# Compact six-axis robot arm

## Who needs it
A firm that rents automation to small machine shops. Its arms load machines and move parts. They go out by the month, are taught by new people, get driven into things, and must be ready for the next customer quickly. The control cabinet exists already.

## Performance
- Reach 909 mm, from base axis to wrist centre
- Payload 5 kg, its centre up to 60 mm in front of the tool face and 40 mm off the tool axis
- Repeatability ±0.05 mm
- Travel and speed, counted from upper arm upright and forearm level:
  - J1 ±165°, 250°/s
  - J2 125° forward, 85° back, 200°/s
  - J3 55° down, 185° up and over, 300°/s
  - J4 ±190°, 444°/s
  - J5 ±115°, 450°/s
  - J6 ±360°, 720°/s

## Limits
- Mass at most 50 kg, for two people to lift
- At most 250 mm wide across base and upper arm, to stand between machines
- 0 to 45 °C, coolant spray, IP65

## Hard use
- No cable or hose along the outside
- Holds its load when power is cut
- Running any axis into its end of travel at full speed costs no more than a cheap part
- A fitter can change the drives' routine wearing parts without re-terminating a wire

## Must fit
- Stand: four M10 screws on a 180 mm square
- Tools: ISO 9409-1-31.5-4-M5
- On the forearm: M12 eight-pole socket, two 4 mm air lines
- Cabinet: 230 V supply, six servo drives, 24 V brake outputs

## Business
- 400 arms a year
- Works cost up to €9,000 without cabinet
- Tooling up to €60,000

## Design

## What the load asks of each joint

The worst holding case is the arm stretched out level. With links of 440 and 438 mm, a 40 mm elbow offset and the shoulder 30 mm ahead of J1, the wrist centre lies at 30 + 440 + √(438² + 40²) = 909.8 mm. The tool face is 86.5 mm further out.

At J2 the payload gives 5 × 9.81 × 1.03 = 50.5 N m. For the links I estimate 14.6 kg at 0.20 m, 4.0 kg at 0.45 m, 5.7 kg at 0.71 m and 2.2 kg at 0.91 m, which adds 105.6 N m. J2 must therefore hold about 156 N m. By the same sum J3 holds 55 N m. J4 and J5 hold about 8.3 N m with the wrist at its worst angle, and J6 holds 5 × 9.81 × 0.04 = 2 N m. J1 is vertical and only accelerates the arm.

## Gears without backlash

One arc minute of play at J2 moves the tool by 0.00029 × 966 = 0.28 mm, over five times the permitted error. Ordinary planetary gearheads are out. Every axis gets a strain wave reducer with its own crossed roller bearing.

## Keeping the arm narrow

The simplest J2 drive puts the motor in line with the reducer. The reducer's seat is 80 mm from the centre plane, its flange is 6 mm thick and the motor 152 mm long. That reaches 238 mm to one side, and the far side still needs 117 mm: 355 mm against 250.

So the motors lie beside their axes and drive by toothed belt. Those of J2 and J3 lie across the arm, in a box that joins its two cheeks, with their bodies about 6 mm apart. The arm is 222 mm wide over its covers.

A one-sided arm would need fewer bored seats, but its harness would have to pass through hollow reducers. The size 32 hollow unit leaves a 32 mm hole inside its sleeve. With two cheeks, the reducers sit on one side and a bearing on a hollow journal on the other, which leaves 42 mm. The journal has 0.3 mm of play in its seat. It centres itself in the bearing and is then screwed down, so the two supports don't fight each other.

## Motors and ratios

The large motors are used up to 5,000 rpm and the small ones up to 6,000. Belt and reducer ratios follow from the speeds:

- J1: 600 W, 1.5 × 80, 250°/s, rated 150 N m
- J2: 600 W, 1.5 × 100, 200°/s, rated 175 N m against 156
- J3: 400 W, 1.23 × 80, 305°/s, rated 80 N m against 55
- J4: 150 W, 1.583 × 50, 455°/s, rated 18 N m against 8.3
- J5: 80 W, 1 × 80, 450°/s, rated 9.5 N m against 8.3
- J6: 80 W, 1 × 50, 720°/s, rated 5.6 N m against 2

These ratings leave room for losses: at J2, motor and ratios would ideally give 1.91 × 1.5 × 100 = 287 N m.

J1's motor stands upright in the base, beside the harness. An 80 mm motor on the same centre, 55 mm from the axis, would put its corners at a radius of over 100 mm, outside the barrel's 96 mm inner wall. The 60 mm frame fits.

## A short wrist

Each 50 mm between J5 and the tool costs J5 over 2 N m. A J6 motor inside the wrist that adds just 50 mm would raise its load to about 10.7 N m, beyond the 9.5 available. Both wrist motors therefore lie across the forearm fork. J6 is driven by a belt to a shaft on the J5 axis, and from there by a pair of spiral mitre gears. The price is a gear mesh to shim, and a controller that must correct J6 whenever J5 moves.

## Castings, bar and sheet for 400 a year

Base, shoulder, upper arm, elbow, fork and covers are hollow and branched. Nine die-casting dies would overrun €60,000 several times, and milling these shapes from block would waste most of the metal. They are A356 sand castings, which need only patterns and core boxes. The process asks for 1.1° of draft on base, shoulder, upper arm and elbow, cast walls of about 5 mm or more there, and stock on machined faces. The upper arm's two seats for each axis are bored in line in one set-up.

The neck is turned from 6061 bar. At the peak J3 torque its pocketed section of about 66,000 mm³ sees 135,000 / 66,000 = 2 MPa, so room for screws settles its size. The wrist body is milled from 6061 block. Pulleys are turned and their grooves milled. Plates and brackets are laser-cut, and gaskets are cut from foam with a steel-rule die.

Motors, reducers, belts, mitre gears, bearings, seals and connectors are bought. J5 and J6 share one type of motor, and J1, J2 and J3 share one motor pulley.

## Stops that give way first

J1 travels ±165° and touches its stop at ±166.5°. A lug on the shoulder meets a mild steel post on the base. At the drive's peak the force is 300 / 0.097 = 3.1 kN, acting about 22 mm above the post's foot. On a section modulus of about 406 mm³ that is 168 MPa. The push is slanted, which raises this to about 210 MPa at one corner, still below the 225 MPa yield of S235 more than 16 mm thick. In a crash the post bends, and two M8 screws release it.

J2 and J3 land on glued polyurethane pads. The hardest pressed carries 330 N m at 78 mm, which is 4.2 kN on 156 mm², or 27 MPa. A full-speed crash asks more: by the masses above, the loaded arm stretched out at 200°/s carries ½ × 11.4 × 3.49² = 69 J, and stopping it within that pad's 6 mm takes at least 11.6 kN, or 74 MPa. Whether pad, rib, lug and reducer bear this has to be worked out before release, and the pad enlarged if they don't. J5 has a pin running in a groove with a soft plug at each end. The plugs are 2 mm thick and are touched at 116.6°; if one gives way, the groove's end stops the pin at 120.5°. The fork's edge lies √(74² + 54²) = 91.6 mm from the J5 axis, at 143.9°, so a tool as wide as the 64 mm flange strikes it at 143.9 − 20.5 = 123.4°. Plugs 6 mm thick, which fill the groove's round ends, would let the pin run on to 128°. J4 and J6 turn more than a full circle and rely on the controller.

## Cables inside, and sealed

The harness rises through J1, turns out through the J2 journal into the far cheek, back in at J3, and along J4 to the fork. It is tied on both sides of each of these joints and lies loose in a braid between. J1 twists 165° over 0.362 m, about 460°/m; J4 twists 190° over 0.38 m, 500°/m; J3, if tied in the pose as drawn, twists 175° over 0.33 m, 530°/m. Separate thin wires share this better than one jacketed cable would, but the harness remains a wearing part.

Lip seals close the joints, helped at the wrist by the sealed reducers and their O-rings, and foam gaskets close the covers. Steel rings round the cover screws set the squeezed gasket to 1 mm.

## Building it and changing a belt

The shoulder goes onto its reducer, and both onto the base. The upper arm slides over the shoulder drum, its reducer enters from the belt side, and the journal goes in last. Elbow, neck, fork and wrist follow, then the harness and covers.

J2, J3, J5 and J6 belts lie directly under covers. The J1 and J4 belts surround the harness, so plug pairs in base and arm let a new belt pass over. J1's motor and its screws go in from below, so for that belt the arm comes off its stand. J4's motor plate is open at one edge and comes off sideways.

## Check against the brief

- **Reach:** met, 909.8 mm.
- **Payload:** met for holding on every axis, J2 and J5 having least in hand. Motion under load, and the reducer bearings' tilting load, are to be tested.
- **Repeatability:** to be tested.
- **Travel:** met. The stops of J1, J2, J3 and J5 lie 1.5 to 2.5° beyond it.
- **Speed:** by motor speed and ratio, met for each axis moving alone. J4's pulley has 38 teeth, as one of 39 would give 443°/s and miss by 1°/s. J6 can lose 9°/s while J5 turns at full speed, as its motor must make up for J5.
- **Mass:** specified at 45 kg against 50, but not yet shown: the weights of all pieces and the harness have to be added up.
- **Width:** met at 222 mm across the arm and about 209 mm across the foot, against 250.
- **Temperature and IP65:** to be tested.
- **No outside cables:** met for the arm's own lines. A tool's lead and hoses run outside from the forearm to the tool. Harness life is to be tested.
- **Holding without power:** met by spring-applied motor brakes while the belts are whole; J2's holds 287 N m before losses. Missed when a belt breaks: the brakes act through the belts, so a broken J2 belt lets the arm fall. J2 and J3 need a second spring-applied brake, on the reducer's input shaft, that holds without the belt. Its room within the 28 mm left of the arm's width and the belt's way past it have to be worked out, and so has whether J4 and J5 need one.
- **Crashes:** J1 to J3 and J5 to be tested, J2 only after its forward stop has been worked out for the 69 J. At J5 a full-speed crash passes the plug, but the groove's end stops the pin at 120.5°, before a tool as wide as the flange strikes the fork at 123°; whether pin, groove and reducer stand the blow has to be tested. Missed at J4: it has no hard stop, and running on would twist the harness. Its 380° need a stop with a loose dog between elbow and neck. These run 1 mm apart, so room for it has to be found, and the crash then tested. J6 has none either: none of the arm's own cables passes through it, but a tool's lead and hoses would wind up. Every arm therefore goes out with a short lead and two hoses for them, with couplings that pull apart; that these let go before anything tears has to be tested.
- **Drive wearing parts:** for the belts, met by layout, to be tried by a fitter. The mitre shaft must be held by hand while its end screw is tightened. The encoders' backup cell sits in a holder behind the rear lid, which can be laid back on its wires.
- **Stand, socket, air and cabinet interfaces:** met by four 11 mm holes on a 180 mm square, an eight-pin M12 socket, two 4 mm air lines, and pins for six motors and their brakes in the main connector, except that the brake outputs of J2 and J3 have to be checked for feeding two brakes each.
- **Tool interface:** met, with screw circle, pin hole, 20 mm recess and 40 mm spigot. A flat flange would miss tools that centre on the spigot, so its front is turned down over 6 mm to form one.
- **Volume:** the processes suit 400 a year.
- **Cost and tooling:** not costed; parts, assembly and patterns have to be priced against €9,000 and €60,000 before release. Sand casting, shared motors and pulleys, and laser-cut plates serve both aims.

## The arm still hangs on its belts

The model that follows has neither the second brakes nor a hard stop for J4. Both hold up its release, the brakes first, as someone may be under the arm. The short lead and hoses for a tool are packed loose and not drawn.

design.py (build123d, millimetres) builds the pieces and their assembly, and ends with product, the parts list, where each made piece names the folder of its shop programs. Its other words: bodies: what moves as one, the first standing still; joins: how the copies of a body hold; joints: a tree, each at 0 in the pose drawn; couples: gears, screws, belts and cables; order: each copy with the way it comes from, and how far; show: about six seconds of the product at work; stands: false if it is held, hung or bolted down; mounted: what a wall, door or bench holds; yearly: how many are made in a year; spec: the ratings, loads, sizes and flows of such a product; drives: what moves each axis; tools: tool points with their payload; harnesses: wires and cables with their ends, holds and runs, cut to length; tolerances: datums, sizes and fits that matter, by piece. Part 1 of 4:

FILE: design.py
"""Six-axis industrial arm, 909 mm reach, 5 kg rated payload.

Every axis is a braked servomotor, a toothed belt and a strain wave reducer.
The large links and the covers are aluminium sand castings; neck and wrist are cut from bar.
"""
import math
from collections import defaultdict, namedtuple
from functools import cache

from build123d import *


# ---------------------------------------------------------------- axes
SHOULDER_X, SHOULDER_Z = 30, 375
ARM_LENGTH, ELBOW_OFFSET, FOREARM_LENGTH, FLANGE_REACH = 440, 40, 438, 86.5
J2_POSE, J3_POSE = 20, 10

# ---------------------------------------------------------------- shop practice
DRAFT, STOCK, CORED_STOCK, BLEND, SMALL_BLEND = 1.1, 2, 1.8, 3, 2
PLAY, PRESS, LEAD = 0.03, 0.02, 0.5  # clearance off a spigot; interference on a bearing; lead-in chamfer
FLOAT, PICK_UP = 0.3, 20  # play of the second bearing's carrier, which centres itself before it is screwed down; the bore by which a hub is found again when turned over
GASKET, GASKET_GAP, GASKET_OVER, GASKET_WEB = 1.5, 1, 0.3, 3.1  # closed-cell foam: free, squeezed, past the rim, beside an eye
LIMITERS, EYE = {3: (3.2, 4.5), 4: (4.2, 6)}, {3: 4, 4: 5.4}  # the screws clamp steel rings, which the gasket's eyes grip
PITCH = {3: 0.5, 4: 0.7, 5: 0.8, 6: 1, 8: 1.25, 10: 1, 16: 1.5}  # M10 and M16 are the fine threads of fittings
CLEAR = {3: 3.4, 4: 4.5, 5: 5.5, 6: 6.6, 8: 9, 10: 11}
CAP_HEAD = {3: (5.5, 2.5), 4: (7, 3), 5: (8.5, 4), 6: (10, 5), 8: (13, 6)}  # ISO 4762: head, key
BUTTON_HEAD = {3: (5.7, 1.65, 2), 4: (7.6, 2.2, 2.5), 5: (9.5, 2.75, 3)}  # ISO 7380: head, height, key
RUN_GAP, ZERO_PIN = 1, 5  # between the machined faces of two links; the gauge pin that lies in a notch of each at an axis's zero
WIDE_BUFFER, NARROW_BUFFER, J3_STOP, BUFFER_R = (20, 16, 6), (18, 10, 6), (10, 11, 10), 1  # pads on the hard stops

# ---------------------------------------------------------------- base
FOOT, FOOT_T, FOOT_R, FOOT_HOLES, FOOT_RELIEF, FOOT_RELIEF_W = 208, 16, 10, 180, 2, 96
BARREL_R, BARREL_TOP, BARREL_WALL, BASE_TOP, BASE_TOP_R = 102.5, 199, 6.5, 223, 91
BOX_BACK, BOX_W, BOX_TOP = -113, 143, 194
WINDOW_W, WINDOW_H, WINDOW_Z = 112, 146, 104
LID_W, LID_H, LID_T = 134, 170, 5
DECK_UNDER, DECK_SEAT, DECK_HOLE = 207, 217, 76
SEAL_RING_D, SEAL_RING_BORE, SEAL_RING_TOP, WEAR_SLEEVE, WEAR_SLEEVE_PRESS = 150, 143, 231, (149, 7.5), 0.1
FLOOR_OPENING, FLOOR_PLATE_D, FLOOR_PLATE_T, FLOOR_SEAT, FLOOR_BRIDGE = 182, 201, 3, 7, (-64, 0)
ZERO_PAD_X, ZERO_PAD_W, ZERO_PAD_Z = 99, 30, 215
STOP_SEAT_W, STOP_GUARD_X, STOP_BOSS = 68, -104, (-84, 173)  # seat of the J1 stop: its walls, and the boss under it
STOP_X, STOP_FLOOR, STOP_FOOT, STOP_FOOT_T, STOP_SCREWS, STOP_FLANK, STOP_H = -102, 197, (21, 53), 12, 39, (90.6, 102), 45.5

# ---------------------------------------------------------------- shoulder
COLLAR_R, COLLAR_BOTTOM, COLLAR_TOP, ROOF_SLOPE = 90, 224.5, 275, 27
DRUM_R, DRUM_NEAR, DRUM_FAR, PEDESTAL_NEAR, SHOULDER_WALL = 66, -69.5, 54, -59, 7
PEDESTAL_BACK, PEDESTAL_FRONT, PEDESTAL_EDGE, WAIST_R = -38, 63, 5, 34
PEDESTAL_FLOOR = 281  # its hollow ends above the collar's ring, which so stays equally thick all round to its riser
SIDE_PAD_Y, SIDE_PAD_Z, SIDE_PAD = 94, 254, (38, 18)
J1_SEAL_D, J1_LUG_HALF, J1_LUG_TIP, J1_LUG_TOP = 164, 9, 102, 243
J2_LAND = (-39, -46.5, 330)  # rear stop of J2
HATCH_AT, HATCH_SIZE, HATCH_WINDOW, HATCH_HOLES, HATCH_R, HATCH_T = (-34, 8, 340), (86, 70), (62, 46), (74, 40), 8, 3
SILL_X, SILL_Z, SILL_TOP, SILL, SILL_BRIDGE_Y = -27, 325.5, 332, (12, 22), 5  # a rib behind the hatch carries a cable bridge and the earth screw

# ---------------------------------------------------------------- upper arm: x forward, z along it from J2
ARM_LOW_R, ARM_TOP_R, ARM_FRONT_R, ARM_BACK_R = 69, 57, 1050, 2300
NEAR_SEAM, NEAR_INNER, NEAR_INNER_LOW, NEAR_BOSS, NEAR_STEP = -89, -67, -71, -61, 90
FAR_SEAM, FAR_INNER = 101, 60
NEAR_SEAT, NEAR_FLOOR, FAR_SEAT, ARM_RIM = -80, -75, 68, 5.5
CLIP_SEAT, CLIP_BOSS = 71, 12  # cable bridges and hose unions stand on bosses, so that their threads stay blind
BRIDGE_BACK, BRIDGE_FRONT, BRIDGE_LOW, BRIDGE_BEVEL, BRIDGE_TOP, BRIDGE_WALL = -68, 22, 72, 211, 226, 6
CHEEK_NOTCH = ((-0.5, [(40, 81), (74, 42), (70, 114)]), (3.5, [(46, 81), (74, 49), (70, 108)]))  # its mouth and its floor
ARM_MOTOR_X = -18
ARM_SCREW_ROWS, ARM_SCREW_EDGE = (14, 102, 198, 294, 399), 5.5
CABLE_BRIDGES = ((12, 240, -1), (-8, 358, -1), (-38, 236, -1))  # x, z, and the way the tongue points
JOURNAL_D, JOURNAL_BORE, JOURNAL_FLANGE, JOURNAL_PCD, JOURNAL_T = 60, 46, 84, 73, 4
LINER_BORE, LINER_FLANGE, LINER_PCD = 42, 64, 53
NEAR_LANDS, FAR_LAND = (136, 107), 102  # faced on the inside of the cheeks, round J2 and J3
HUB_FACE, HUB_BEARING_Y, HUB_INSIDE, HUB_SEAL_D, HUB_THROAT, SEAL_W = 58.5, 43, 39, 74, 68, 5
ARM_SHIM, FLANGE_SHIM, SHIM_T = (24, 60), (17, 33), 0.15  # friction shims under the outputs of J2 and J3, and of J6
J1_TOUCH, J2_FORWARD, J3_FORWARD, J3_BACKWARD = 166.5, -127, -57.5, 187.5  # where the buffers touch
Rib = namedtuple("Rib", "angle inner outer y")  # a stop on the near cheek: its radial face, and how far it stands in
J2_RIB, J3_RIB = Rib(52, 68, 87.5, -60), Rib(305, 56, 69, -54)
J3_LEDGE, J3_RIB_KNEE, J3_RIB_R = (67, ARM_LENGTH + 5), (48, ARM_LENGTH - 51), 12  # the J3 rib runs on round the front of the cheek, and ends in the ledge of the forward stop

# ---------------------------------------------------------------- elbow, neck and fork: x along J4, from J3
ELBOW_HALF, ELBOW_FRONT, ELBOW_BACK, ELBOW_BACK_TOP, ELBOW_BACK_LOW = 52, 84, -55, 44, -86
ELBOW_EDGE, ELBOW_WALL, ELBOW_NEAR_FACE = 6, 5.5, -59.5
ELBOW_LUG_R, ELBOW_LUG_TIP, ELBOW_LUG_Y = (59, 69), (2, 33), -65
J4_SEAT, J4_UNDER, J4_HOLE = 82, 75, 46
ELBOW_RIB = 13  # ties the J3 hub to the front wall, and feeds it as the casting freezes
NECK_D, NECK_START, NECK_END, NECK_POCKET_X, NECK_POCKET_W, NECK_POCKET_R = 102, 85, 192, 130, 15, 36
NECK_SKIRT, NECK_BORE, NECK_STEP, NECK_SPIGOT, NECK_PCD = 95, 32, 164, 38, 48
FORK_HALF, FORK_ROOT_HALF, FORK_SWELL, FORK_TAPER, FORK_TIP_R = 54, 50, 232, 381, 44
FORK_SEAM, FORK_GAP, FORK_CROTCH, FORK_SCREW_ROWS, FORK_ROOT_SCREWS = 54, 35, 364, (268, 379), 34
FORK_SEAT, FORK_MOTOR_SEAT, FORK_WALL, FORK_ROOT_IN, FORK_SCREW_EDGE = 43, 45, 5, 203, 4.8
FORK_BRIDGE, FORK_EARTH = (347, 31, -18.5), (346, FORK_SEAT, -38)  # the two faces of a lug inside the fork
FORK_MOTOR_Z = 12  # the motors lie above J4, so that the harness runs straight under them
TOOL_SOCKET, TOOL_AIR = (340, 0), ((340, -24), (340, 24))  # on top of the fork

# ---------------------------------------------------------------- wrist: x along J6, from J5
WRIST_HALF, WRIST_R, WRIST_H, WRIST_FRONT = 33.5, 37, 69, 46
WRIST_BORE, WRIST_WALL_Y, CARTRIDGE_SEAT, CARTRIDGE_FLANGE, CARTRIDGE_PCD = 35, -18.5, 27, 47, 41
HOUSING_T, HOUSING_CORNER = 11, 6
HOUSING_NOSE_D, HOUSING_NOSE, HOUSING_SCREWS = 61, 18.5, 52
DISC_D, DISC_BACK = 64, 65.5
TOOL_PCD, TOOL_RECESS, TOOL_RECESS_DEPTH, TOOL_PIN, TOOL_SPIGOT = 31.5, 20, 11.5, 5, (40, 6)  # ISO 9409-1-31.5-4-M5
MITRE_MODULE, MITRE_TEETH, MITRE_FACE, MITRE_SPIRAL, MITRE_BACK, MITRE_HUB, BACKLASH = 1, 22, 4, 35, 19, 18, 0.1
J5_PIN, J5_PIN_R, J5_GROOVE_W, J5_GROOVE_DEPTH, J5_GROOVE_HALF, J5_PLUG = (5, 14), 29.5, 6, 5, 119.5, 2  # hard stop of J5: behind the thin plugs, the groove's ends stop the pin before the tool meets the fork
J6_PIN_R, J6_PIN_TRAVEL, J6_ZERO_R, DOWEL, DOWEL_IN = 13, 0.5, 28.5, (4, 10), 6

# ---------------------------------------------------------------- covers
Cover = namedtuple("Cover", "height edge wall screw seat notch draft", defaults=(2,))
ARM_COVER, FORK_COVER = Cover(16, 15, 4, 4, 5, 8), Cover(12, 9, 3.5, 3, 4, 6.5)
ELBOW_COVER = Cover(36, 7, 4, 4, 5, 8, draft=7)

# ---------------------------------------------------------------- drives
BoltCircle = namedtuple("BoltCircle", "pcd count thread start spread", defaults=((0,),))  # spread: the angles within each group
Stub = namedtuple("Stub", "shaft collar boss boss_d grip key key_l end_screw")  # a keyed shaft end: its wheel is clamped over grip, between collar and end washer
STUB_14, STUB_8, STUB_WRIST = Stub(14, 20, 4.5, 24, 13.5, 5, 12, 5), Stub(8, 12, 4.5, 15, 11, 2, 10, 3), Stub(8, 20, 1, 9.8, 7.5, 2, 6, 3)
Cup = namedtuple("Cup", "flange_d flange_t pilot length output cap_d cap_h bolts output_bolts thread_depth stub nose dowels", defaults=(3, ()))
CUP_32 = Cup(118, 6, 98, 56, 80, 0, 0, BoltCircle(108, 12, 5, 22), BoltCircle(41, 8, 8, 22.5), 13, STUB_14)  # the belt's strands and the cover's bosses lie between the screw heads
CUP_25 = Cup(100, 6, 80, 46, 63, 0, 0, BoltCircle(90, 10, 5, 32), BoltCircle(42, 8, 6, 22.5), 11, STUB_14)
CUP_17 = Cup(68, 4, 54, 19.5, 43, 46, 3, BoltCircle(61, 8, 3, 22.5), BoltCircle(25, 6, 4, 0), 7, STUB_WRIST)  # the only short cup
CUP_14 = Cup(64, 4, 48, 19.5, 35, 48, 13.9, BoltCircle(56, 8, 3, 22.5), BoltCircle(12, 4, 4, 45), 8, STUB_WRIST, 5.5, [(0, J6_PIN_R)])
Hollow = namedtuple("Hollow", "fixed_d flange_d flange_z height pilot spline shaft bore fixed_bolts output_bolts sleeve_holes stub")
HOLLOW_32 = Hollow(118, 142, 16, 38, 90, 81, 45, 36, BoltCircle(100, 12, 6, 15), BoltCircle(132, 12, 5, 15), (50, 16), STUB_14)
HOLLOW_20 = Hollow(75, 93, 14, 36, 60, 51, 28, 21, BoltCircle(62, 2, 4, 90, (-36, -12, 12, 36)), BoltCircle(84, 6, 5, 0), (32, 16), STUB_8)
PILOT_H, SLEEVE_T, SLEEVE_WALL = 3, 3, 1.5
Frame = namedtuple("Frame", "size flange_t pilot bolts stub slots")
FRAME_60 = Frame(60, 7, 50, BoltCircle(70, 4, 5, 45), STUB_14, (74, 30))
FRAME_40 = Frame(40, 5, 30, BoltCircle(46, 4, 4, 45), STUB_8, (52, 22))
Motor = namedtuple("Motor", "frame length watts end_sockets grams plate_t plate_screw ways", defaults=(3,))  # ways: pins in a row of the power plug
MOTORS = {"J1": Motor(FRAME_60, 152, 600, False, 2100, 8, 6), "J2": Motor(FRAME_60, 152, 600, True, 2100, 5, 4), "J3": Motor(FRAME_60, 132, 400, True, 1700, 5, 4, ways=4),
          "J4": Motor(FRAME_40, 115, 150, True, 800, 6, 4), "Wrist": Motor(FRAME_40, 96, 80, False, 620, 5, 3)}
Belt = namedtuple("Belt", "pitch width back pitch_line groove_r depth tip_r pulley_w flange rim")  # HTD grooves, ISO 13050
BELT_5M = Belt(5, 9, 1.7, 0.57, 1.56, 2.16, 0.5, 13, 1.5, 2.5)
BELT_3M = Belt(3, 6, 1.2, 0.38, 0.91, 1.28, 0.3, 9, 1, 2)
GROOVE_FLARE, PULLEY_GAP = 7, 1.5
Stage = namedtuple("Stage", "belt motor_teeth teeth length ratio")
STAGES = {"J1": Stage(BELT_5M, 26, 39, 275, 80), "J2": Stage(BELT_5M, 26, 39, 395, 100), "J3": Stage(BELT_5M, 26, 32, 665, 80),
          "J4": Stage(BELT_3M, 24, 38, 174, 50), "J5": Stage(BELT_3M, 24, 24, 339, 80), "J6": Stage(BELT_3M, 24, 24, 432, 50)}
HUB_H = 8
END_WASHER = {5: (18, 1.2), 3: (10, 0.8)}
WASHERS = {3: (3.2, 7, 0.5), 4: (4.3, 9, 0.8), 6: (6.4, 12, 1.6)}
J1_BOSS_Z, J1_BOSS_D, J1_BOSSES = 184, 20, [(x, side * y) for x, y in ((60, 44), (30, 58)) for side in (-1, 1)]  # they carry the motor's plate and lead its heat away
J4_BOSS_X, J4_BOSS_D, J4_BOSSES, J4_CLAMP_POST = 57, 14, [(30, -42), (30, 30), (-30, 30)], 80
J1_PLATE_NOSE, J4_PLATE_TOP = 88, 38  # the edges that the tensioning screws work on
Bearing = namedtuple("Bearing", "bore outside width")
BEARINGS = {"6811": Bearing(55, 72, 9), "6805": Bearing(25, 37, 7), "6202": Bearing(15, 35, 11), "688": Bearing(8, 16, 5)}
CAP_BEARING_Y, CAP_INNER, CARTRIDGE_START, CARTRIDGE_END, CARTRIDGE_NECK, J6_BEARING_X = 42, 36, 20, 50.5, 28, 21
MITRE_SEAL, CARTRIDGE_BORE = Bearing(10, 14, 3), 12  # behind the inner bearing, it keeps the gears' grease off the J6 belt
END_ROOM = 0.15  # the mitre shaft's bearing on the pulley side floats: its outer ring is a slide fit, so far clear of its shoulder

# ---------------------------------------------------------------- electrics
BRACKET_T, BRACKET_R, BRACKET_W, BRACKET_HOLES, BRACKET_REACH, TONGUE_W, TONGUE_H, BRIDGE_RISE = 2.5, 4, 25, 16, 16, 12, 30, 17
CONNECTOR_Y, CONNECTOR_HOLES, CONNECTOR_CUTOUT = 29, (32, 103), (35, 86)  # size 16B bulkhead housing
BOARD_SIZE, BOARD_HOLES, BOARD_AT, BOARD_POST = (54, 108), (46, 100), (-25, 116), 8
ENCODER_X, ENCODER_ROWS, LINK_AT, CELL_AT = -3, range(38, -18, -11), (9, -36), (-15.5, 36)  # pin 1 of the board's sockets and cell holder
CELL_HOLES = ((6, -2.75), (-6, -49.25))  # AA holder, from its pin 1
AIR_INLETS, LOCK_WASHER, LUG_T = ((-38, 45), (-16, 45)), (4.3, 8, 0.5), 0.8
ARM_PLUGS_Z, UNION, UNION_EAR, UNIONS = 266, (32, 10, 10), 8, (-19, -38)  # the plug pairs in the arm; a hose union's size, the offset of its screw, and each one's x
LID_EARTH, BASE_EARTH, SHOULDER_EARTH, ARM_EARTH, ELBOW_EARTH = (2, 42), (-100, 45, 160), (SILL_X, 28, SILL_Z), (28, 74, 276), (-44, -34, -2)

UP, DOWN, NEAR, FAR, FRONT, BACK = (0, 0, 1), (0, 0, -1), (0, -1, 0), (0, 1, 0), (1, 0, 0), (-1, 0, 0)
CUT = Mode.SUBTRACT


# ================================================================ features
def on(at, out):
    """The plane through a point that looks along out."""
    return Plane(origin=at, x_dir=FAR if out[0] else FRONT, z_dir=out)


def moved(points, way, by):
    return [tuple(Vector(p) + Vector(way) * by) for p in points]


def ring(bolts, at=(0, 0, 0), out=UP):
    """The points of a bolt circle."""
    plane = on(at, NEAR if out[1] else tuple(abs(v) for v in out))
    turns = [math.radians(bolts.start + 360 * k / bolts.count + within) for k in range(bolts.count) for within in bolts.spread]
    return [tuple(plane.from_local_coords((bolts.pcd / 2 * math.cos(t), bolts.pcd / 2 * math.sin(t), 0))) for t in turns]


def corners(size, at=(0, 0, 0), out=UP):
    return [tuple(on(at, out).from_local_coords((i * size[0] / 2, j * size[1] / 2, 0))) for i in (-1, 1) for j in (-1, 1)]


def across(points, y):
    """Points of a side view, at that y."""
    return [(x, y, z) for x, z in points]


def polar(r, angle, centre=(0, 0), aside=0):
    """The point so far along a ray from the centre, and so far to the left of it."""
    return tuple(Vector(centre) + Vector(r, aside).rotate(Axis.Z, angle))[:2]


def mirrored(half):
    return half + [(x, -y) for x, y in half[::-1]]


def polygon(points, radii=None):
    """A closed outline; radii: {index of a corner: its radius}."""
    with BuildSketch() as outline:
        area = sum(a[0] * b[1] - b[0] * a[1] for a, b in zip(points, [*points[1:], points[0]]))
        Polygon(*(points if area > 0 else points[::-1]), align=None)
        for k, radius in (radii or {}).items():
            fillet(outline.vertices().sort_by_distance((*points[k], 0))[0], radius)
    return outline.sketch


def oblong(length, width, radius=0, at=(0, 0)):
    with BuildSketch() as outline:
        with Locations(at):
            if radius == width / 2:
                SlotOverall(length, width)
            elif radius:
                RectangleRounded(length, width, radius)
            else:
                Rectangle(length, width)
    return outline.sketch


def discs(d, points=((0, 0),)):
    with BuildSketch() as outline:
        with Locations(*[p[:2] for p in points]):
            Circle(d / 2)
    return outline.sketch


def radial_slot(width, travel, at):
    with BuildSketch() as outline:
        with Locations(at):
            SlotCenterToCenter(travel, width, math.degrees(math.atan2(at[1], at[0])))
    return outline.sketch


def hexagon(flats):
    with BuildSketch() as outline:
        RegularPolygon(flats / 2, 6, major_radius=False)
    return outline.sketch


def layer(sketch, z0, z1, mode=Mode.ADD, taper=0, plane=Plane.XY):
    """Extrudes a sketch between two heights over a plane."""
    return extrude(plane.offset(z0) * sketch, z1 - z0, dir=plane.z_dir, taper=taper, mode=mode)


def slab(sketch, y0, y1, mode=Mode.ADD):
    """Extrudes a side view (x, z) from y0 to y1."""
    return layer(sketch, -max(y0, y1), -min(y0, y1), mode, plane=Plane.XZ)


def turned(profile, mode=Mode.ADD):
    """Revolves a half section (radius, z) about z."""
    return revolve(Plane.XZ * polygon(profile), Axis.Z, mode=mode)


def eased(profile, *which, by=LEAD):
    """The half section with those corners chamfered."""
    points = []
    for k, p in enumerate(profile):
        beside = (profile[k - 1], profile[(k + 1) % len(profile)])
        points += [tuple(a + (b - a) * by / math.dist(p, q) for a, b in zip(p, q)) for q in beside] if k in which else [p]
    return points


def drafted(sketch, near, far, edge=0):
    """A side view drawn out from the parting at y = 0 with draft, its edges rounded."""
    with BuildPart() as body:
        if far:
            extrude(sketch, far, taper=DRAFT)
            mirror(about=Plane.XY, mode=Mode.REPLACE)
        if near:
            extrude(sketch, -near, taper=DRAFT)
        if edge:
            ends = body.edges().group_by(Axis.Z)
            fillet(ends[0] + ends[-1], edge)
    return body.part.rotate(Axis.X, 90)


def pad(sketch, y0, y1, taper=5):
    """A drafted boss on a side wall, from its root at y0 to its face at y1."""
    with BuildPart() as boss:
        extrude(sketch, abs(y1 - y0), taper=taper)
        if y1 > y0:
            mirror(about=Plane.XY, mode=Mode.REPLACE)
    return boss.part.rotate(Axis.X, 90).translate((0, y0, 0))


# Machined features. A Bore or Holes starts at its mouth and goes in against out; a Flat lies at its floor.
Flat = namedtuple("Flat", "name at out size rise radius cored", defaults=(STOCK, 0, False))  # with a radius it is a pocket
Bore = namedtuple("Bore", "name at out d depth fit cored island", defaults=(False, 0, 0))
Holes = namedtuple("Holes", "name points out d depth kind", defaults=("drill",))  # drill, tap, ream, or spot for a flat floor
Notch = namedtuple("Notch", "name at out d depth way")  # a round-ended slot that is open toward way
Groove = namedtuple("Groove", "name at out r d depth half")  # an arc about at, so many degrees to each side of straight back
Land = namedtuple("Land", "name at out d rise")  # a round face behind a bore, cut through that bore from the side out


def pilot_hole(holes):
    """Diameter and depth of the drill that goes first."""
    if holes.kind == "tap":
        return round(holes.d - PITCH[holes.d], 1), holes.depth + 3 * PITCH[holes.d]
    return (round(holes.d - 0.2, 1), holes.depth + 1) if holes.kind == "ream" else (holes.d, holes.depth)


def hole_shape(cut):
    r = cut.d / 2
    with BuildPart() as hole:
        if isinstance(cut, Bore):
            mouth = [(r, -LEAD), (r + LEAD, 0)] if cut.fit else [(r, 0)]
            inner = [(cut.island / 2 - LEAD, 0), (cut.island / 2, -LEAD)] if cut.island else [(0, 0)]
            turned([*inner, (cut.island / 2, -cut.depth), (r, -cut.depth), *mouth])
        else:
            d, depth = pilot_hole(cut)
            point = 0 if cut.kind == "spot" else 0.3 * d
            step = [(d / 2, -cut.depth), (r, -cut.depth)] if d < cut.d else []
            turned([(0, 0), (0, -depth - point), (d / 2, -depth), *step, (r, 0)])
    return hole.part


def arc_slot(groove):
    with BuildSketch() as outline:
        with BuildLine(mode=Mode.PRIVATE):
            middle = CenterArc((0, 0), groove.r, 180 - groove.half, 2 * groove.half)
        SlotArc(middle, groove.d)
    return outline.sketch


def machine(cuts):
    """Takes the machined features out of the piece that is being built."""
    for cut in cuts:
        if isinstance(cut, Flat):
            layer(oblong(*cut.size, cut.radius), 0, cut.rise, CUT, plane=on(cut.at, cut.out))
        elif isinstance(cut, Notch):
            layer(oblong(2 * cut.d, cut.d, cut.d / 2, (cut.d / 2, 0)), -cut.depth, 0, CUT, plane=Plane(cut.at, cut.way, cut.out))
        elif isinstance(cut, Groove):
            layer(arc_slot(cut), -cut.depth, 0, CUT, plane=on(cut.at, cut.out))
        elif isinstance(cut, Land):
            layer(discs(cut.d), -cut.rise, 0, CUT, plane=on(cut.at, cut.out))
        else:
            shape = hole_shape(cut)
            with Locations(*[on(p, cut.out) for p in (cut.points if isinstance(cut, Holes) else [cut.at])]):
                add(shape, mode=CUT)


def earth_rib(stud, wall_y):
    """Leaves a rib in the room that is being built, from a side wall to an earth screw that faces backward."""
    x, y, z = stud
    layer(oblong(abs(wall_y - y) + 12, 12, 6, ((wall_y + y) / 2, z)), x - CORED_STOCK, x + 12, CUT, plane=Plane.YZ)


def earth_cuts(stud, out=BACK):
    return [Holes("Bare seat of the earth lug", moved([stud], out, STOCK), out, 14, STOCK, "spot"), Holes("Earth thread", [stud], out, 4, 6.5, "tap")]


def zero_notch(joint, edge, out, depth, way):
    """A link's half of the seat for the gauge pin; edge lies on the face that looks at the other link."""
    return Notch(f"{joint} zeroing notch", moved([edge], way, -3)[0], out, ZERO_PIN, depth, way)


def buffer(length, width, thick):
    with BuildPart() as block:
        layer(oblong(length, width, BUFFER_R), 0, thick)
    return block.part


def make_wide_buffer():
    return buffer(*WIDE_BUFFER)


def make_narrow_buffer():
    return buffer(*NARROW_BUFFER)


def make_j3_stop():
    return buffer(*J3_STOP)


def make_round_buffer():
    with BuildPart() as block:
        layer(discs(J5_GROOVE_W), 0, J5_GROOVE_DEPTH)
        layer(oblong(J5_GROOVE_W, 2 * J5_GROOVE_W, 0, (-J5_PLUG, 0)), 0, J5_GROOVE_DEPTH, CUT)  # its flat side meets the pin
    return block.part


def gasket(outline, opening, screws, d=4):
    with BuildPart() as sheet:
        layer(outline, 0, GASKET)
        layer(opening, 0, GASKET, CUT)
        layer(discs(EYE[d], screws), 0, GASKET, CUT)
    return sheet.part


def pulley_r(belt, teeth):
    return teeth * belt.pitch / (2 * math.pi) - belt.pitch_line


def centres(joint):
    """The distance between the shafts that the belt's length gives."""
    stage = STAGES[joint]
    free = stage.length - stage.belt.pitch * (stage.teeth + stage.motor_teeth) / 2
    step = stage.belt.pitch * (stage.teeth - stage.motor_teeth) / math.pi
    return (free + math.sqrt(free ** 2 - 2 * step ** 2)) / 4


def tangent(point, centre, radius, side):
    """Where a line from the point touches the circle."""
    turn = math.atan2(point[1] - centre[1], point[0] - centre[0]) + side * math.acos(radius / math.dist(point, centre))
    return centre[0] + radius * math.cos(turn), centre[1] + radius * math.sin(turn)


# ================================================================ base
FLOOR_SCREWS = ring(BoltCircle(190, 8, 4, 22.5), (0, 0, FLOOR_SEAT))
LID_SCREWS = [(y, z) for y in (-61.5, 61.5) for z in (-78, -26, 26, 78)]
STOP_HOLES = [(STOP_X, side * STOP_SCREWS / 2) for side in (-1, 1)]
PLUG = (87, -29, 215)  # the J1 reducer is greased for life, so no grease way lies behind it
DRAW_SCREW = (96, 0, 180.5)  # it pulls the J1 motor's plate forward, and so tensions the belt


def barrel_blend():
    """The fillet between barrel and foot; it runs out at the foot's edges."""
    with BuildPart() as blend:
        layer(discs(2 * FOOT), FOOT_T - 1, FOOT_T)
        layer(discs(2 * BARREL_R), FOOT_T, FOOT_T + 2 * BLEND, taper=DRAFT)
        fillet(blend.edges().filter_by(GeomType.CIRCLE).group_by(Axis.Z)[1].sort_by(SortBy.RADIUS)[0], BLEND)
        layer(oblong(FOOT - 1.7, FOOT - 1.7, FOOT_R), FOOT_T, FOOT_T + BLEND, Mode.INTERSECT, 10)
    return blend.part


@cache
def base_outside():
    barrel_top_r = BARREL_R - (BARREL_TOP - FOOT_T) * math.tan(math.radians(DRAFT))
    top, ring_r = BASE_TOP + STOCK, SEAL_RING_D / 2 + STOCK
    with BuildPart() as body:
        layer(oblong(FOOT + 1, FOOT + 1, FOOT_R), -STOCK, FOOT_T, taper=DRAFT)
        fillet(body.edges().group_by(Axis.Z)[-1], 1)
        turned([(0, FOOT_T), (BARREL_R, FOOT_T), (barrel_top_r, BARREL_TOP), (BASE_TOP_R - 0.7, top), (ring_r + 1, top), (ring_r, SEAL_RING_TOP + STOCK), (0, SEAL_RING_TOP + STOCK)])
        add(barrel_blend())
        # connector box, with the seat of the stop block on it
        box = layer(oblong(70, BOX_W, 0, (BOX_BACK + 29.7, 0)), -STOCK, BOX_TOP, Mode.PRIVATE, DRAFT).solid()
        add(box.fillet(4, box.edges().group_by(Axis.Z)[-1].filter_by(Axis.X)))
        layer(oblong(36, STOP_FOOT[1], 3, (BOX_BACK + 16.6, 0)), BOX_TOP - 4, STOP_FLOOR + STOCK, taper=DRAFT)
        layer(oblong(26, STOP_SEAT_W, 3, (STOP_GUARD_X + 12.4, 0)), BOX_TOP - 4, top, taper=DRAFT)
        # seat of the zeroing gauge
        layer(oblong(16, ZERO_PAD_W, 2, (ZERO_PAD_X - 9.2, 0)), BARREL_TOP, top, taper=DRAFT)
    return body.part


@cache
def base_room():
    r, deck, mouth = BARREL_R - BARREL_WALL, DECK_UNDER - CORED_STOCK, FLOOR_OPENING / 2 - STOCK
    with BuildPart() as room:
        section = [(0, -STOCK), (mouth, -STOCK), (mouth, FOOT_T + 2), (r, FOOT_T + 12), (r - 3.4, BARREL_TOP - 3), (r - 6.5, deck),
                   (DECK_HOLE / 2 - STOCK, deck), (DECK_HOLE / 2 - STOCK, DECK_SEAT + STOCK), (HOLLOW_32.fixed_d / 2 - STOCK, DECK_SEAT + STOCK),
                   (HOLLOW_32.fixed_d / 2 - STOCK, BASE_TOP + STOCK), (SEAL_RING_BORE / 2 - STOCK, BASE_TOP + STOCK),
                   (SEAL_RING_BORE / 2 - STOCK, SEAL_RING_TOP + STOCK), (0, SEAL_RING_TOP + STOCK)]
        revolve(Plane.XZ * polygon(section, {5: 5}), Axis.Z)
        layer(oblong(WINDOW_W, WINDOW_H, 8, (0, WINDOW_Z)), BOX_BACK - 8, -60, plane=Plane.YZ)
        earth_rib(BASE_EARTH, WINDOW_W / 2)
        layer(oblong(50, STOP_FOOT[1] + 10, 6, (STOP_BOSS[0] - 25, 0)), STOP_BOSS[1], DECK_UNDER, CUT)
        layer(discs(J1_BOSS_D, J1_BOSSES), J1_BOSS_Z - CORED_STOCK, DECK_UNDER, CUT)
    return room.part


BASE_CUTS = [
    Flat("Foot", (-6, 0, 0), DOWN, (FOOT + 22, FOOT + 4)),
    Flat("Relief between the pads", (-6, 0, FOOT_RELIEF), DOWN, (FOOT + 50, FOOT_RELIEF_W), FOOT_RELIEF, 11),
    Flat("Cross relief", (0, 0, FOOT_RELIEF), DOWN, (FOOT_RELIEF_W, FOOT + 30), FOOT_RELIEF, 11),
    Bore("Seat of the bottom plate", (0, 0, 0), DOWN, FLOOR_PLATE_D + 1, FLOOR_SEAT, cored=FLOOR_OPENING - 6),
    Bore("Bottom opening", (0, 0, FLOOR_SEAT), DOWN, FLOOR_OPENING, 17, cored=FLOOR_OPENING - 6),
    Holes("Bottom plate threads", FLOOR_SCREWS, DOWN, 4, 8, "tap"),
    Holes("Seats under the deck", ring(HOLLOW_32.fixed_bolts, (0, 0, DECK_UNDER - STOCK)), DOWN, 16, STOCK, "spot"),
    Holes("Seats of the motor plate", [(*p, J1_BOSS_Z - STOCK) for p in J1_BOSSES], DOWN, J1_BOSS_D + 4, STOCK, "spot"),
    Flat("Top of the seal ring", (0, 0, SEAL_RING_TOP), UP, (160, 160)),
    Bore("Seal ring", (0, 0, SEAL_RING_TOP), UP, 240, SEAL_RING_TOP - BASE_TOP, island=WEAR_SLEEVE[0] + WEAR_SLEEVE_PRESS),
    Bore("Room for the screw heads", (0, 0, SEAL_RING_TOP), UP, SEAL_RING_BORE, SEAL_RING_TOP - BASE_TOP, cored=112),
    Bore("J1 reducer seat", (0, 0, BASE_TOP), UP, HOLLOW_32.fixed_d, BASE_TOP - DECK_SEAT, True, DECK_HOLE - 6),
    Bore("Pulley passage", (0, 0, DECK_SEAT), UP, DECK_HOLE, 12, cored=DECK_HOLE - 6),
    Holes("J1 reducer holes", ring(HOLLOW_32.fixed_bolts, (0, 0, DECK_SEAT)), UP, CLEAR[6], 11),
    Flat("Pocket of the stop block", (STOP_X - 5, 0, STOP_FLOOR), UP, (STOP_FOOT[0] + 10.4, STOP_FOOT[1] + 0.1), BASE_TOP - STOP_FLOOR, 5.2),
    Holes("Stop block threads", [(*p, STOP_FLOOR) for p in STOP_HOLES], UP, 8, 15, "tap"),
    Holes("Foot holes", corners((FOOT_HOLES, FOOT_HOLES)), DOWN, CLEAR[10], FOOT_T + 1),
    Holes("Foot counterbores", corners((FOOT_HOLES, FOOT_HOLES), (0, 0, FOOT_T + 1)), UP, 18, 4, "spot"),
    Flat("Lid face", (BOX_BACK, 0, 112), BACK, (BOX_W + 4, 230), 7),
    Holes("Lid threads", [(BOX_BACK, y, WINDOW_Z + z) for y, z in LID_SCREWS], BACK, 4, 9, "tap"),
    *earth_cuts(BASE_EARTH),
    Holes("Gauge threads", [(ZERO_PAD_X, y, ZERO_PAD_Z) for y in (-10, 10)], FRONT, 4, 8, "tap"),
    Holes("Gauge pin hole", [(ZERO_PAD_X, 0, ZERO_PAD_Z)], FRONT, 4, 8, "ream"),
    *[Holes("Seat of a screw head", moved([p], FRONT, 8), FRONT, 11, 8, "spot") for p in (PLUG, DRAW_SCREW)],
    Holes("Plug thread", [PLUG], FRONT, 5, 10, "tap"),
    Holes("Draw screw hole", [DRAW_SCREW], FRONT, CLEAR[4], 5),
    Holes("Front locating dimple", [(94, 45, 32)], FRONT, 6, 5, "spot"),
    Holes("Side locating dimple", [(-45, -94, 32)], NEAR, 6, 5, "spot"),
]
BASE_JIG_CUTS = [Holes("Motor plate threads", [(*p, J1_BOSS_Z) for p in J1_BOSSES], DOWN, 6, 13, "tap")]


def make_base():
    outside, room = base_outside(), base_room()
    with BuildPart() as base:
        add(outside)
        add(room, mode=CUT)
        machine(BASE_CUTS + BASE_JIG_CUTS)
    return base.part


STOP_CUTS = [Holes("Screw holes", [(*p, STOP_FOOT_T) for p in STOP_HOLES], UP, CLEAR[8], STOP_FOOT_T + 1)]


def stop_foot():
    return oblong(*STOP_FOOT, 5.5, (STOP_X, 0))


def stop_post():
    """Each flank lies parallel to the shoulder's lug as that touches the buffer."""
    flank = [polar(r, J1_TOUCH, aside=J1_LUG_HALF + NARROW_BUFFER[2]) for r in STOP_FLANK]
    return polygon(mirrored(flank), dict.fromkeys(range(4), LEAD))


def make_stop_block():
    """A soft steel post. It stands the drive's peak torque; in a crash it bends at less than half of what the shoulder's lug bears, and is then renewed."""
    with BuildPart() as block:
        layer(discs(2 * STOP_FOOT[1], [(STOP_X, 0)]), 0, STOP_FOOT_T)
        layer(stop_post(), 0, STOP_H)
        fillet(block.edges(Select.NEW), SMALL_BLEND)
        layer(stop_foot(), 0, STOP_H, Mode.INTERSECT)
        machine(STOP_CUTS)
    return block.part


FLOOR_CUTS = [Holes("Cable bridge threads", [(FLOOR_BRIDGE[0] - BRACKET_REACH, FLOOR_BRIDGE[1] + k * BRACKET_HOLES / 2, FLOOR_PLATE_T) for k in (-1, 1)], UP, 3, FLOOR_PLATE_T + 2, "tap")]


def make_bottom_plate():
    with BuildPart() as plate:
        layer(discs(FLOOR_PLATE_D), 0, FLOOR_PLATE_T)
        layer(discs(CLEAR[4], FLOOR_SCREWS), 0, FLOOR_PLATE_T, CUT)
        machine(FLOOR_CUTS)
    return plate.part


def make_bottom_gasket():
    return gasket(discs(FLOOR_PLATE_D + 2 * GASKET_OVER), discs(FLOOR_OPENING - 4), FLOOR_SCREWS)


def make_rear_lid():
    """Drawn as seen from inside the base: x is the product's y, and y its height."""
    with BuildPart() as lid:
        layer(oblong(LID_W, LID_H, 5, (0, WINDOW_Z)), 0, LID_T)
        layer(discs(CLEAR[4], [(y, WINDOW_Z + z) for y, z in LID_SCREWS]), 0, LID_T, CUT)
        layer(oblong(*CONNECTOR_CUTOUT, 3, (CONNECTOR_Y, WINDOW_Z)), 0, LID_T, CUT)
        machine(LID_CUTS)
    return lid.part


LID_CUTS = [Holes("Connector and earth threads", [*corners(CONNECTOR_HOLES, (CONNECTOR_Y, WINDOW_Z, LID_T)), (*LID_EARTH, LID_T)], UP, 4, LID_T + 2, "tap"),
            Holes("Board post threads", corners(BOARD_HOLES, (*BOARD_AT, LID_T)), UP, 3, LID_T + 2, "tap"),
            Holes("Air inlet threads", [(y, z, LID_T) for y, z in AIR_INLETS], UP, 10, LID_T + 3, "tap")]


def make_lid_gasket():
    over = 2 * GASKET_OVER
    return gasket(oblong(LID_W + over, LID_H + over, 5), oblong(WINDOW_W - over, WINDOW_H - over, 8), LID_SCREWS)


# ================================================================ shoulder
J2_AT = (SHOULDER_X, SHOULDER_Z)
J1_OUTPUT = DECK_SEAT + HOLLOW_32.height
J2_WALL, J3_WALL = NEAR_SEAT + CUP_32.length + 10, NEAR_SEAT + CUP_25.length + 6  # under the heads of the output screws


def pedestal_outline(inset=0, low=COLLAR_TOP - 8):
    """The drum on its waisted pedestal, from the side."""
    r, waist = DRUM_R - inset, WAIST_R + inset
    waist_x = PEDESTAL_FRONT + WAIST_R
    waist_at = Vector(waist_x, SHOULDER_Z - math.sqrt((DRUM_R + WAIST_R) ** 2 - (waist_x - SHOULDER_X) ** 2))
    throat = Vector(J2_AT) + (waist_at - Vector(J2_AT)).normalized() * r
    flare = waist_at + Vector(-waist, 0).rotate(Axis.Z, 8)
    toe, heel = (flare.X + (flare.Y - low) * math.tan(math.radians(8)), low), (PEDESTAL_BACK + inset, low)
    back = tangent(heel, J2_AT, r, -1)
    with BuildSketch() as outline:
        with BuildLine():
            Polyline(back, heel, toe, flare)
            RadiusArc(flare, throat, waist)
            ThreePointArc(throat, (SHOULDER_X, SHOULDER_Z + r), back)
        make_face()
    return outline.sketch


def roof(r):
    return COLLAR_TOP + (COLLAR_R - r) * math.tan(math.radians(ROOF_SLOPE))


@cache
def shoulder_outside():
    low = COLLAR_BOTTOM - STOCK
    with BuildPart() as body:
        revolve(Plane.XZ.rotated((0, 0, 135)) * polygon([(0, low), (COLLAR_R, low), (COLLAR_R, COLLAR_TOP), (30, roof(30)), (0, roof(30))], {2: 3}), Axis.Z)
        add(drafted(pedestal_outline(), PEDESTAL_NEAR, DRUM_FAR, PEDESTAL_EDGE))
        fillet(body.edges(Select.NEW), BLEND)
        add(pad(discs(2 * DRUM_R - 2.4, [J2_AT]), PEDESTAL_NEAR + 5, DRUM_NEAR - STOCK, DRAFT))
        add(pad(discs(96, [J2_AT]), DRUM_FAR - 1, HUB_FACE + STOCK))
        for side in (-1, 1):  # seats of the transport brackets
            add(pad(oblong(SIDE_PAD[0] + 2, SIDE_PAD[1] + 2, SIDE_PAD[1] / 2 + 1, (0, SIDE_PAD_Z)), side * (COLLAR_R - 5), side * (SIDE_PAD_Y + STOCK)))
            fillet(body.edges(Select.NEW), SMALL_BLEND)
        # stop lugs of J1 and J2, and the land that the arm's bridge meets when it leans right back
        lug = polygon([(COLLAR_R - 4, low), (J1_LUG_TIP, low), (J1_LUG_TIP, J1_LUG_TOP - 10), (COLLAR_R - 4, J1_LUG_TOP + 3)])
        add(drafted(lug, -J1_LUG_HALF, J1_LUG_HALF + STOCK))
        fillet(body.edges(Select.NEW).filter_by_position(Axis.Z, low + 1, COLLAR_TOP), SMALL_BLEND)
        flank = [polar(r, J2_RIB.angle + J2_FORWARD, J2_AT, -NARROW_BUFFER[2]) for r in (102, 62)]
        add(pad(polygon([(20, flank[0][1]), *flank, (20, flank[1][1])]), PEDESTAL_NEAR + 2, DRUM_NEAR - CORED_STOCK, 2))
        add(drafted(oblong(10, WIDE_BUFFER[1] + 4, 0, (J2_LAND[0] - STOCK + 4, J2_LAND[2])), PEDESTAL_NEAR + 1.5, 0))
    return body.part


@cache
def shoulder_room():
    low, skirt, throat = COLLAR_BOTTOM - STOCK, J1_SEAL_D / 2 - STOCK, HOLLOW_32.pilot / 2 - STOCK
    with BuildPart() as room:
        slab(pedestal_outline(SHOULDER_WALL, PEDESTAL_FLOOR), PEDESTAL_NEAR + SHOULDER_WALL, DRUM_FAR - SHOULDER_WALL)
        ends = room.edges().group_by(Axis.Y)
        fillet(ends[0] + ends[-1], 4)
        slab(oblong(160, 140, 0, (SHOULDER_X, SHOULDER_Z + 12)), PEDESTAL_NEAR, J2_WALL + CORED_STOCK, CUT)
        slab(discs(86, [J2_AT]), HUB_INSIDE, DRUM_FAR, CUT)
        layer(discs(10, corners(HATCH_HOLES)), 0, 14, CUT, plane=on(HATCH_AT, FRONT))
        slab(oblong(*SILL, 2, (SILL_X, SILL_TOP - SILL[1] / 2)), J2_WALL, DRUM_FAR, CUT)
        turned([(0, low), (skirt, low), (skirt, J1_OUTPUT - 5), (skirt - 3, J1_OUTPUT - STOCK), (throat, J1_OUTPUT - STOCK), (throat, J1_OUTPUT + 9),
                (58, J1_OUTPUT + 9), (58, roof(58) - 9), (25, roof(25) - 9), (0, roof(25) - 9)])
        slab(discs(HUB_THROAT - 2 * STOCK, [J2_AT]), HUB_INSIDE - 1, HUB_FACE + STOCK)
        slab(discs(CUP_32.pilot - STOCK, [J2_AT]), DRUM_NEAR - STOCK, NEAR_SEAT + CUP_32.length - 2 * STOCK)
    return room.part


def hub_cuts(joint, unit, at, near_face, wall):
    """The hub between the cheeks: the reducer's output on the near side, bearing and seal on the far side."""
    x, z = at
    output, bearing, bolts = NEAR_SEAT + unit.length, BEARINGS["6811"], unit.output_bolts
    return [
        Bore("Far hub face", (x, HUB_FACE + STOCK, z), FAR, 98, STOCK, cored=HUB_THROAT - 6),
        Bore("Far seal seat", (x, HUB_FACE, z), FAR, HUB_SEAL_D, SEAL_W, True, HUB_THROAT - 6),
        Bore("Bearing seat", (x, HUB_FACE - SEAL_W, z), FAR, bearing.outside - PRESS, HUB_FACE - SEAL_W - HUB_BEARING_Y, True, HUB_THROAT - 6),
        Bore("Throat", (x, HUB_BEARING_Y, z), FAR, HUB_THROAT, HUB_BEARING_Y - HUB_INSIDE + 1, cored=HUB_THROAT - 6),
        Bore("Pick-up bore", (x, wall + 2, z), FAR, PICK_UP, wall + 3 - output, True),
        Holes("Seats of the output screws", ring(bolts, (x, wall + 2, z), FAR), FAR, CAP_HEAD[bolts.thread][0] + 1, 2, "spot"),
        Bore("Near hub face", (x, near_face - STOCK, z), NEAR, unit.flange_d + 14, STOCK, cored=unit.pilot - 6),
        Bore("Near seal seat", (x, near_face, z), NEAR, unit.pilot + 12, SEAL_W, True, unit.pilot - 6),
        Bore(f"{joint} reducer pocket", (x, near_face + SEAL_W, z), NEAR, unit.pilot + 2, output - 2 - near_face - SEAL_W),
        Bore(f"{joint} output seat", (x, output - 2, z), NEAR, unit.output, 2 + SHIM_T, True),
        Holes("Output holes", ring(bolts, (x, output, z), NEAR), NEAR, CLEAR[bolts.thread], wall - output + 1),
    ]

SHOULDER_CUTS = [
    Flat("Collar rim", (5, 0, COLLAR_BOTTOM), DOWN, (196, 184)),
    Bore("J1 seal seat", (0, 0, COLLAR_BOTTOM), DOWN, J1_SEAL_D, SEAL_W + 1, True, J1_SEAL_D - 6),
    Bore("J1 output face", (0, 0, J1_OUTPUT - STOCK - 1), DOWN, HOLLOW_32.flange_d + 4, STOCK + 1, cored=HOLLOW_32.pilot - 6),
    Bore("J1 output seat", (0, 0, J1_OUTPUT), DOWN, HOLLOW_32.pilot, 10, True, HOLLOW_32.pilot - 6),
    Holes("J1 output threads", ring(HOLLOW_32.output_bolts, (0, 0, J1_OUTPUT)), DOWN, 5, 10, "tap"),
    *hub_cuts("J2", CUP_32, J2_AT, DRUM_NEAR, J2_WALL),
    *[cut for way in (NEAR, FAR) for cut in (
        Flat("Transport pad", (0, way[1] * SIDE_PAD_Y, SIDE_PAD_Z), way, (42, 22)),
        Holes("Transport threads", [(x, way[1] * SIDE_PAD_Y, SIDE_PAD_Z) for x in (-10, 10)], way, 6, 8, "tap"))],
    Flat("Zeroing flank of the J1 lug", (COLLAR_R + 7.3, J1_LUG_HALF + 5, J1_LUG_TOP), DOWN, (16, 10), J1_LUG_TOP - COLLAR_BOTTOM, 3.2),  # the gauge on the base bears on it
    Flat("Side of the J2 lug", (SHOULDER_X + 6, DRUM_NEAR, 299), NEAR, (44, 34), 6, 10.5),
    Flat("Land of the rear J2 buffer", J2_LAND, BACK, (40, 30), 4, HATCH_R),
    Flat("Hatch seat", moved([HATCH_AT], FAR, 5)[0], BACK, (HATCH_SIZE[0] + 12, HATCH_SIZE[1] + 2), 10, HATCH_R),
    zero_notch("J2", (SHOULDER_X - DRUM_R, DRUM_NEAR, SHOULDER_Z), BACK, 4, NEAR),
    Flat("Hatch window and face of the sill", (SILL_X, *HATCH_AT[1:]), BACK, HATCH_WINDOW, SILL_X - HATCH_AT[0], HATCH_R),
    Holes("Hatch threads", corners(HATCH_HOLES, HATCH_AT, BACK), BACK, 4, 7.5, "tap"),
    Holes("Cable bridge threads", [(SILL_X, SILL_BRIDGE_Y + k * BRACKET_HOLES / 2, SILL_Z) for k in (-1, 1)], BACK, 3, 8, "tap"),
    Holes("Earth thread", [SHOULDER_EARTH], BACK, 4, 8.5, "tap"),
]


def make_shoulder():
    outside, room = shoulder_outside(), shoulder_room()
    with BuildPart() as shoulder:
        add(outside)
        add(room, mode=CUT)
        machine(SHOULDER_CUTS)
    return shoulder.part


def make_shoulder_hatch():
    """The harness is threaded and tied, and the shoulder earthed, through this hatch."""
    with BuildPart() as hatch:
        layer(oblong(*HATCH_SIZE, HATCH_R), 0, HATCH_T)
        layer(discs(CLEAR[4], corners(HATCH_HOLES)), 0, HATCH_T, CUT)
    return hatch.part


def make_hatch_gasket():
    return gasket(oblong(*HATCH_SIZE, HATCH_R), oblong(*HATCH_WINDOW, HATCH_R), corners(HATCH_HOLES))


# ================================================================ upper arm
def arc_centre(low, top, side):
    """The point that lies so far from J2 and from J3."""
    z = (low ** 2 - top ** 2 + ARM_LENGTH ** 2) / (2 * ARM_LENGTH)
    return Vector(side * math.sqrt(low ** 2 - z ** 2), z)


FRONT_CENTRE = arc_centre(ARM_FRONT_R + ARM_LOW_R, ARM_FRONT_R + ARM_TOP_R, 1)
BACK_CENTRE = arc_centre(ARM_BACK_R - ARM_LOW_R, ARM_BACK_R - ARM_TOP_R, 1)
ARM_SCREWS = [(c.X - math.sqrt(r ** 2 - (z - c.Y) ** 2), z) for c, r in ((FRONT_CENTRE, ARM_FRONT_R + ARM_SCREW_EDGE), (BACK_CENTRE, ARM_BACK_R - ARM_SCREW_EDGE))
              for z in ARM_SCREW_ROWS] + [(0, ARM_SCREW_EDGE - ARM_LOW_R)]
ARM_MOTORS = {"J2": (ARM_MOTOR_X, math.sqrt(centres("J2") ** 2 - ARM_MOTOR_X ** 2)), "J3": (ARM_MOTOR_X, ARM_LENGTH - math.sqrt(centres("J3") ** 2 - ARM_MOTOR_X ** 2))}
MOTOR_BAY = (ARM_MOTOR_X, (ARM_MOTORS["J2"][1] + ARM_MOTORS["J3"][1]) / 2)


def arm_outline(inset=0):
    low, top = Vector(0, 0), Vector(0, ARM_LENGTH)
    ends = ((low, ARM_LOW_R - inset), (top, ARM_TOP_R - inset))
    front = [c + (FRONT_CENTRE - c).normalized() * r for c, r in ends]
    back = [c - (BACK_CENTRE - c).normalized() * r for c, r in ends]
    with BuildSketch() as outline:
        with BuildLine():
            ThreePointArc(back[0], (0, inset - ARM_LOW_R), front[0])
            RadiusArc(front[0], front[1], ARM_FRONT_R + inset)
            ThreePointArc(front[1], (0, ARM_LENGTH + ARM_TOP_R - inset), back[1])
            RadiusArc(back[1], back[0], inset - ARM_BACK_R)
        make_face()
    return outline.sketch


def scalloped(outline, screws, boss_d, blend=3):
    """The room inside a rim that has a boss at each screw."""
    with BuildSketch() as room:
        add(outline)
        add(discs(boss_d, screws), mode=CUT)
        fillet([v for v in room.vertices() if any(abs(math.dist((v.X, v.Y), p) - boss_d / 2) < 0.01 for p in screws) and outline.wire().distance_to(v) < 0.01], blend)
    return room.sketch


def bridge_outline(inset=0):
    lean = -BRIDGE_BACK * math.tan(math.radians(DRAFT))
    back, front, low, top = BRIDGE_BACK + inset, BRIDGE_FRONT - inset, BRIDGE_LOW + inset, BRIDGE_TOP - inset
    points = [(back, low + lean), (0, low), (front, low + 1), (front, BRIDGE_BEVEL - inset / 2), (1.2 - inset / 2, top), (back, top - lean)]
    return polygon(points, {0: 12 - inset, 2: 16 - inset, 3: 4, 4: 4, 5: 12 - inset})


def cheek_section(inner, outer):
    """A cheek seen along the arm: its inner face has draft both ways from the parting at x = 0."""
    lean = math.copysign(90 * math.tan(math.radians(DRAFT)), outer)
    return polygon([(-90, outer), (90, outer), (90, inner + lean), (0, inner), (-90, inner + lean)])


def cheek(outline, inner, outer, start, end):
    with BuildPart() as body:
        slab(outline, inner, outer)
        layer(cheek_section(inner, 2 * outer), start, end, Mode.INTERSECT)
    return body.part


NEAR_RIM, FAR_RIM, ARM_TOP = NEAR_SEAM + GASKET_GAP, FAR_SEAM - GASKET_GAP, (0, ARM_LENGTH)
NEAR_FACES, FAR_FACE = {"J2": DRUM_NEAR - RUN_GAP, "J3": ELBOW_NEAR_FACE - RUN_GAP}, HUB_FACE + RUN_GAP
ARM_LANDS = [cut for (joint, y), d, z in zip(NEAR_FACES.items(), NEAR_LANDS, (0, ARM_LENGTH)) for cut in (
    Land(f"{joint} face of the near cheek", (0, y, z), NEAR, d, 11), Land(f"{joint} face of the far cheek", (0, FAR_FACE, z), FAR, FAR_LAND, 4))]


def cast_land(land, start, end):
    """It is cast with a bevel, so that facing leaves no square edge."""
    size, proud, root = land.d - 3, STOCK + 1, 5
    with BuildPart() as body:
        add(cheek(discs(size, [land.at[::2]]), land.at[1] - land.out[1] * proud, land.at[1] + land.out[1] * root, start, end))
        layer(discs(size + 2 * (root - LEAD)), -root, proud + 1, Mode.INTERSECT, 45, plane=-on(land.at, land.out))
    return body.part


def j3_rib():
    """One rib carries both J3 stops; its rounded front swells out of the cheek. It is cast full from the parting, and hollowed when the cheek is faced."""
    (tip, top), (knee_x, knee_z), lean = J3_LEDGE, J3_RIB_KNEE, J3_LEDGE[0] * math.tan(math.radians(DRAFT))
    heel, toe = (polar(r, J3_RIB.angle, ARM_TOP) for r in (J3_RIB.inner - 6, J3_RIB.outer))
    front = polygon([(-tip, 0), (tip, 0), (tip, NEAR_INNER), (knee_x + 3, NEAR_RIM), (-tip, NEAR_RIM)], {2: J3_RIB_R})
    with BuildPart() as rib:
        add(cheek(polygon([(0, heel[1] - 1), heel, toe, (2 * tip, top - lean), (0, top + lean)]), J3_RIB.y, NEAR_RIM + 1, 0, 2 * top))
        extrude(Plane.XY.offset(top) * front, 2 * tip, dir=(tip - knee_x, 0, top - knee_z), both=True, mode=Mode.INTERSECT)
    return rib.part


def bridged_cheek(inner, outer, start, end):
    """A cheek, and the half of the bridge that is blended into it."""
    with BuildPart() as body:
        add(cheek(arm_outline(), inner, outer, start, end))
        slab(bridge_outline(), 0, (inner + outer) / 2)
        fillet(body.edges(Select.NEW), BLEND)
    return body.part


@cache
def upper_arm_outside():
    near, far, start, end = NEAR_RIM - STOCK, FAR_RIM + STOCK, -ARM_LOW_R - 1, ARM_LENGTH + ARM_TOP_R + 1
    with BuildPart() as body:
        add(bridged_cheek(NEAR_INNER_LOW, near, start, end))
        thick = bridged_cheek(NEAR_INNER, near, start, end)
        add(thick & slab(polygon([(-90, NEAR_STEP + 3), (0, NEAR_STEP), (90, NEAR_STEP + 3), (90, end), (-90, end)]), near, 0, Mode.PRIVATE))
        add(cheek(discs(2 * ARM_TOP_R - 1, [(0, ARM_LENGTH)]), NEAR_BOSS, near, start, end))
        add(bridged_cheek(FAR_INNER, far, start, end))
        for land in ARM_LANDS:
            add(cast_land(land, start, end))
        # stops: a rib for J2 forward, and one for both ends of J3
        heel, toe = (polar(r, J2_RIB.angle) for r in (J2_RIB.inner - 1, J2_RIB.outer))
        add(cheek(polygon([(0, heel[1] - 1), heel, toe, (BRIDGE_FRONT - 2, BRIDGE_LOW + 14), (0, BRIDGE_LOW + 14)]), J2_RIB.y, NEAR_FLOOR, start, end))
        add(j3_rib())
        # notch that clears the collar when the arm leans right forward
        loft([Plane.XZ.offset(-FAR_INNER - depth).rotated((0, 0, DRAFT)) * polygon(points).face() for depth, points in CHEEK_NOTCH], mode=CUT)
    return body.part


@cache
def upper_arm_room():
    pocket = scalloped(arm_outline(ARM_RIM), ARM_SCREWS, 11.5)
    with BuildPart() as room:
        slab(pocket, NEAR_RIM - STOCK, NEAR_FLOOR)
        slab(polygon([(-90, BRIDGE_TOP + 4), (90, BRIDGE_TOP + 4), (90, ARM_LENGTH - 60), (-90, ARM_LENGTH - 60)]), NEAR_SEAM - 5, 0, Mode.INTERSECT)
        slab(pocket, NEAR_RIM - STOCK, NEAR_SEAT - CORED_STOCK)
        slab(bridge_outline(BRIDGE_WALL), NEAR_INNER - 6, FAR_SEAT + 2)
        x, z = BRIDGE_BACK + 4, BRIDGE_LOW + 5  # a gusset backs the corner that meets the rear J2 buffer
        slab(polygon([(x, z), (x + 22, z), (x, z + 22)]), NEAR_INNER - 6, J2_LAND[1] + 13, CUT)
        slab(oblong(FRAME_60.size + 4, 138, 6, MOTOR_BAY), NEAR_SEAM, NEAR_INNER - 5)
        slab(pocket, FAR_SEAT + CORED_STOCK, FAR_RIM + STOCK)
        slab(discs(12, [ARM_EARTH[::2]]), FAR_SEAT, ARM_EARTH[1] + CORED_STOCK, CUT)
        for (x0, _, z), (x1, _, _) in (*map(bridge_screws, CABLE_BRIDGES), UNION_SCREWS):
            slab(oblong(abs(x1 - x0) + CLIP_BOSS, CLIP_BOSS, CLIP_BOSS / 2, ((x0 + x1) / 2, z)), FAR_SEAT, CLIP_SEAT + CORED_STOCK, CUT)
    return room.part


def plate_screws(frame, at, out):
    return corners(frame.slots if frame is FRAME_60 else frame.slots[::-1], at, out)


def bridge_screws(at):
    return [(at[0] + k * BRACKET_HOLES / 2, CLIP_SEAT, at[1]) for k in (-1, 1)]


JOURNAL_BOLTS, UNION_SCREWS = BoltCircle(JOURNAL_PCD, 6, 4, 0), [(x - UNION_EAR, CLIP_SEAT, ARM_PLUGS_Z) for x in UNIONS]
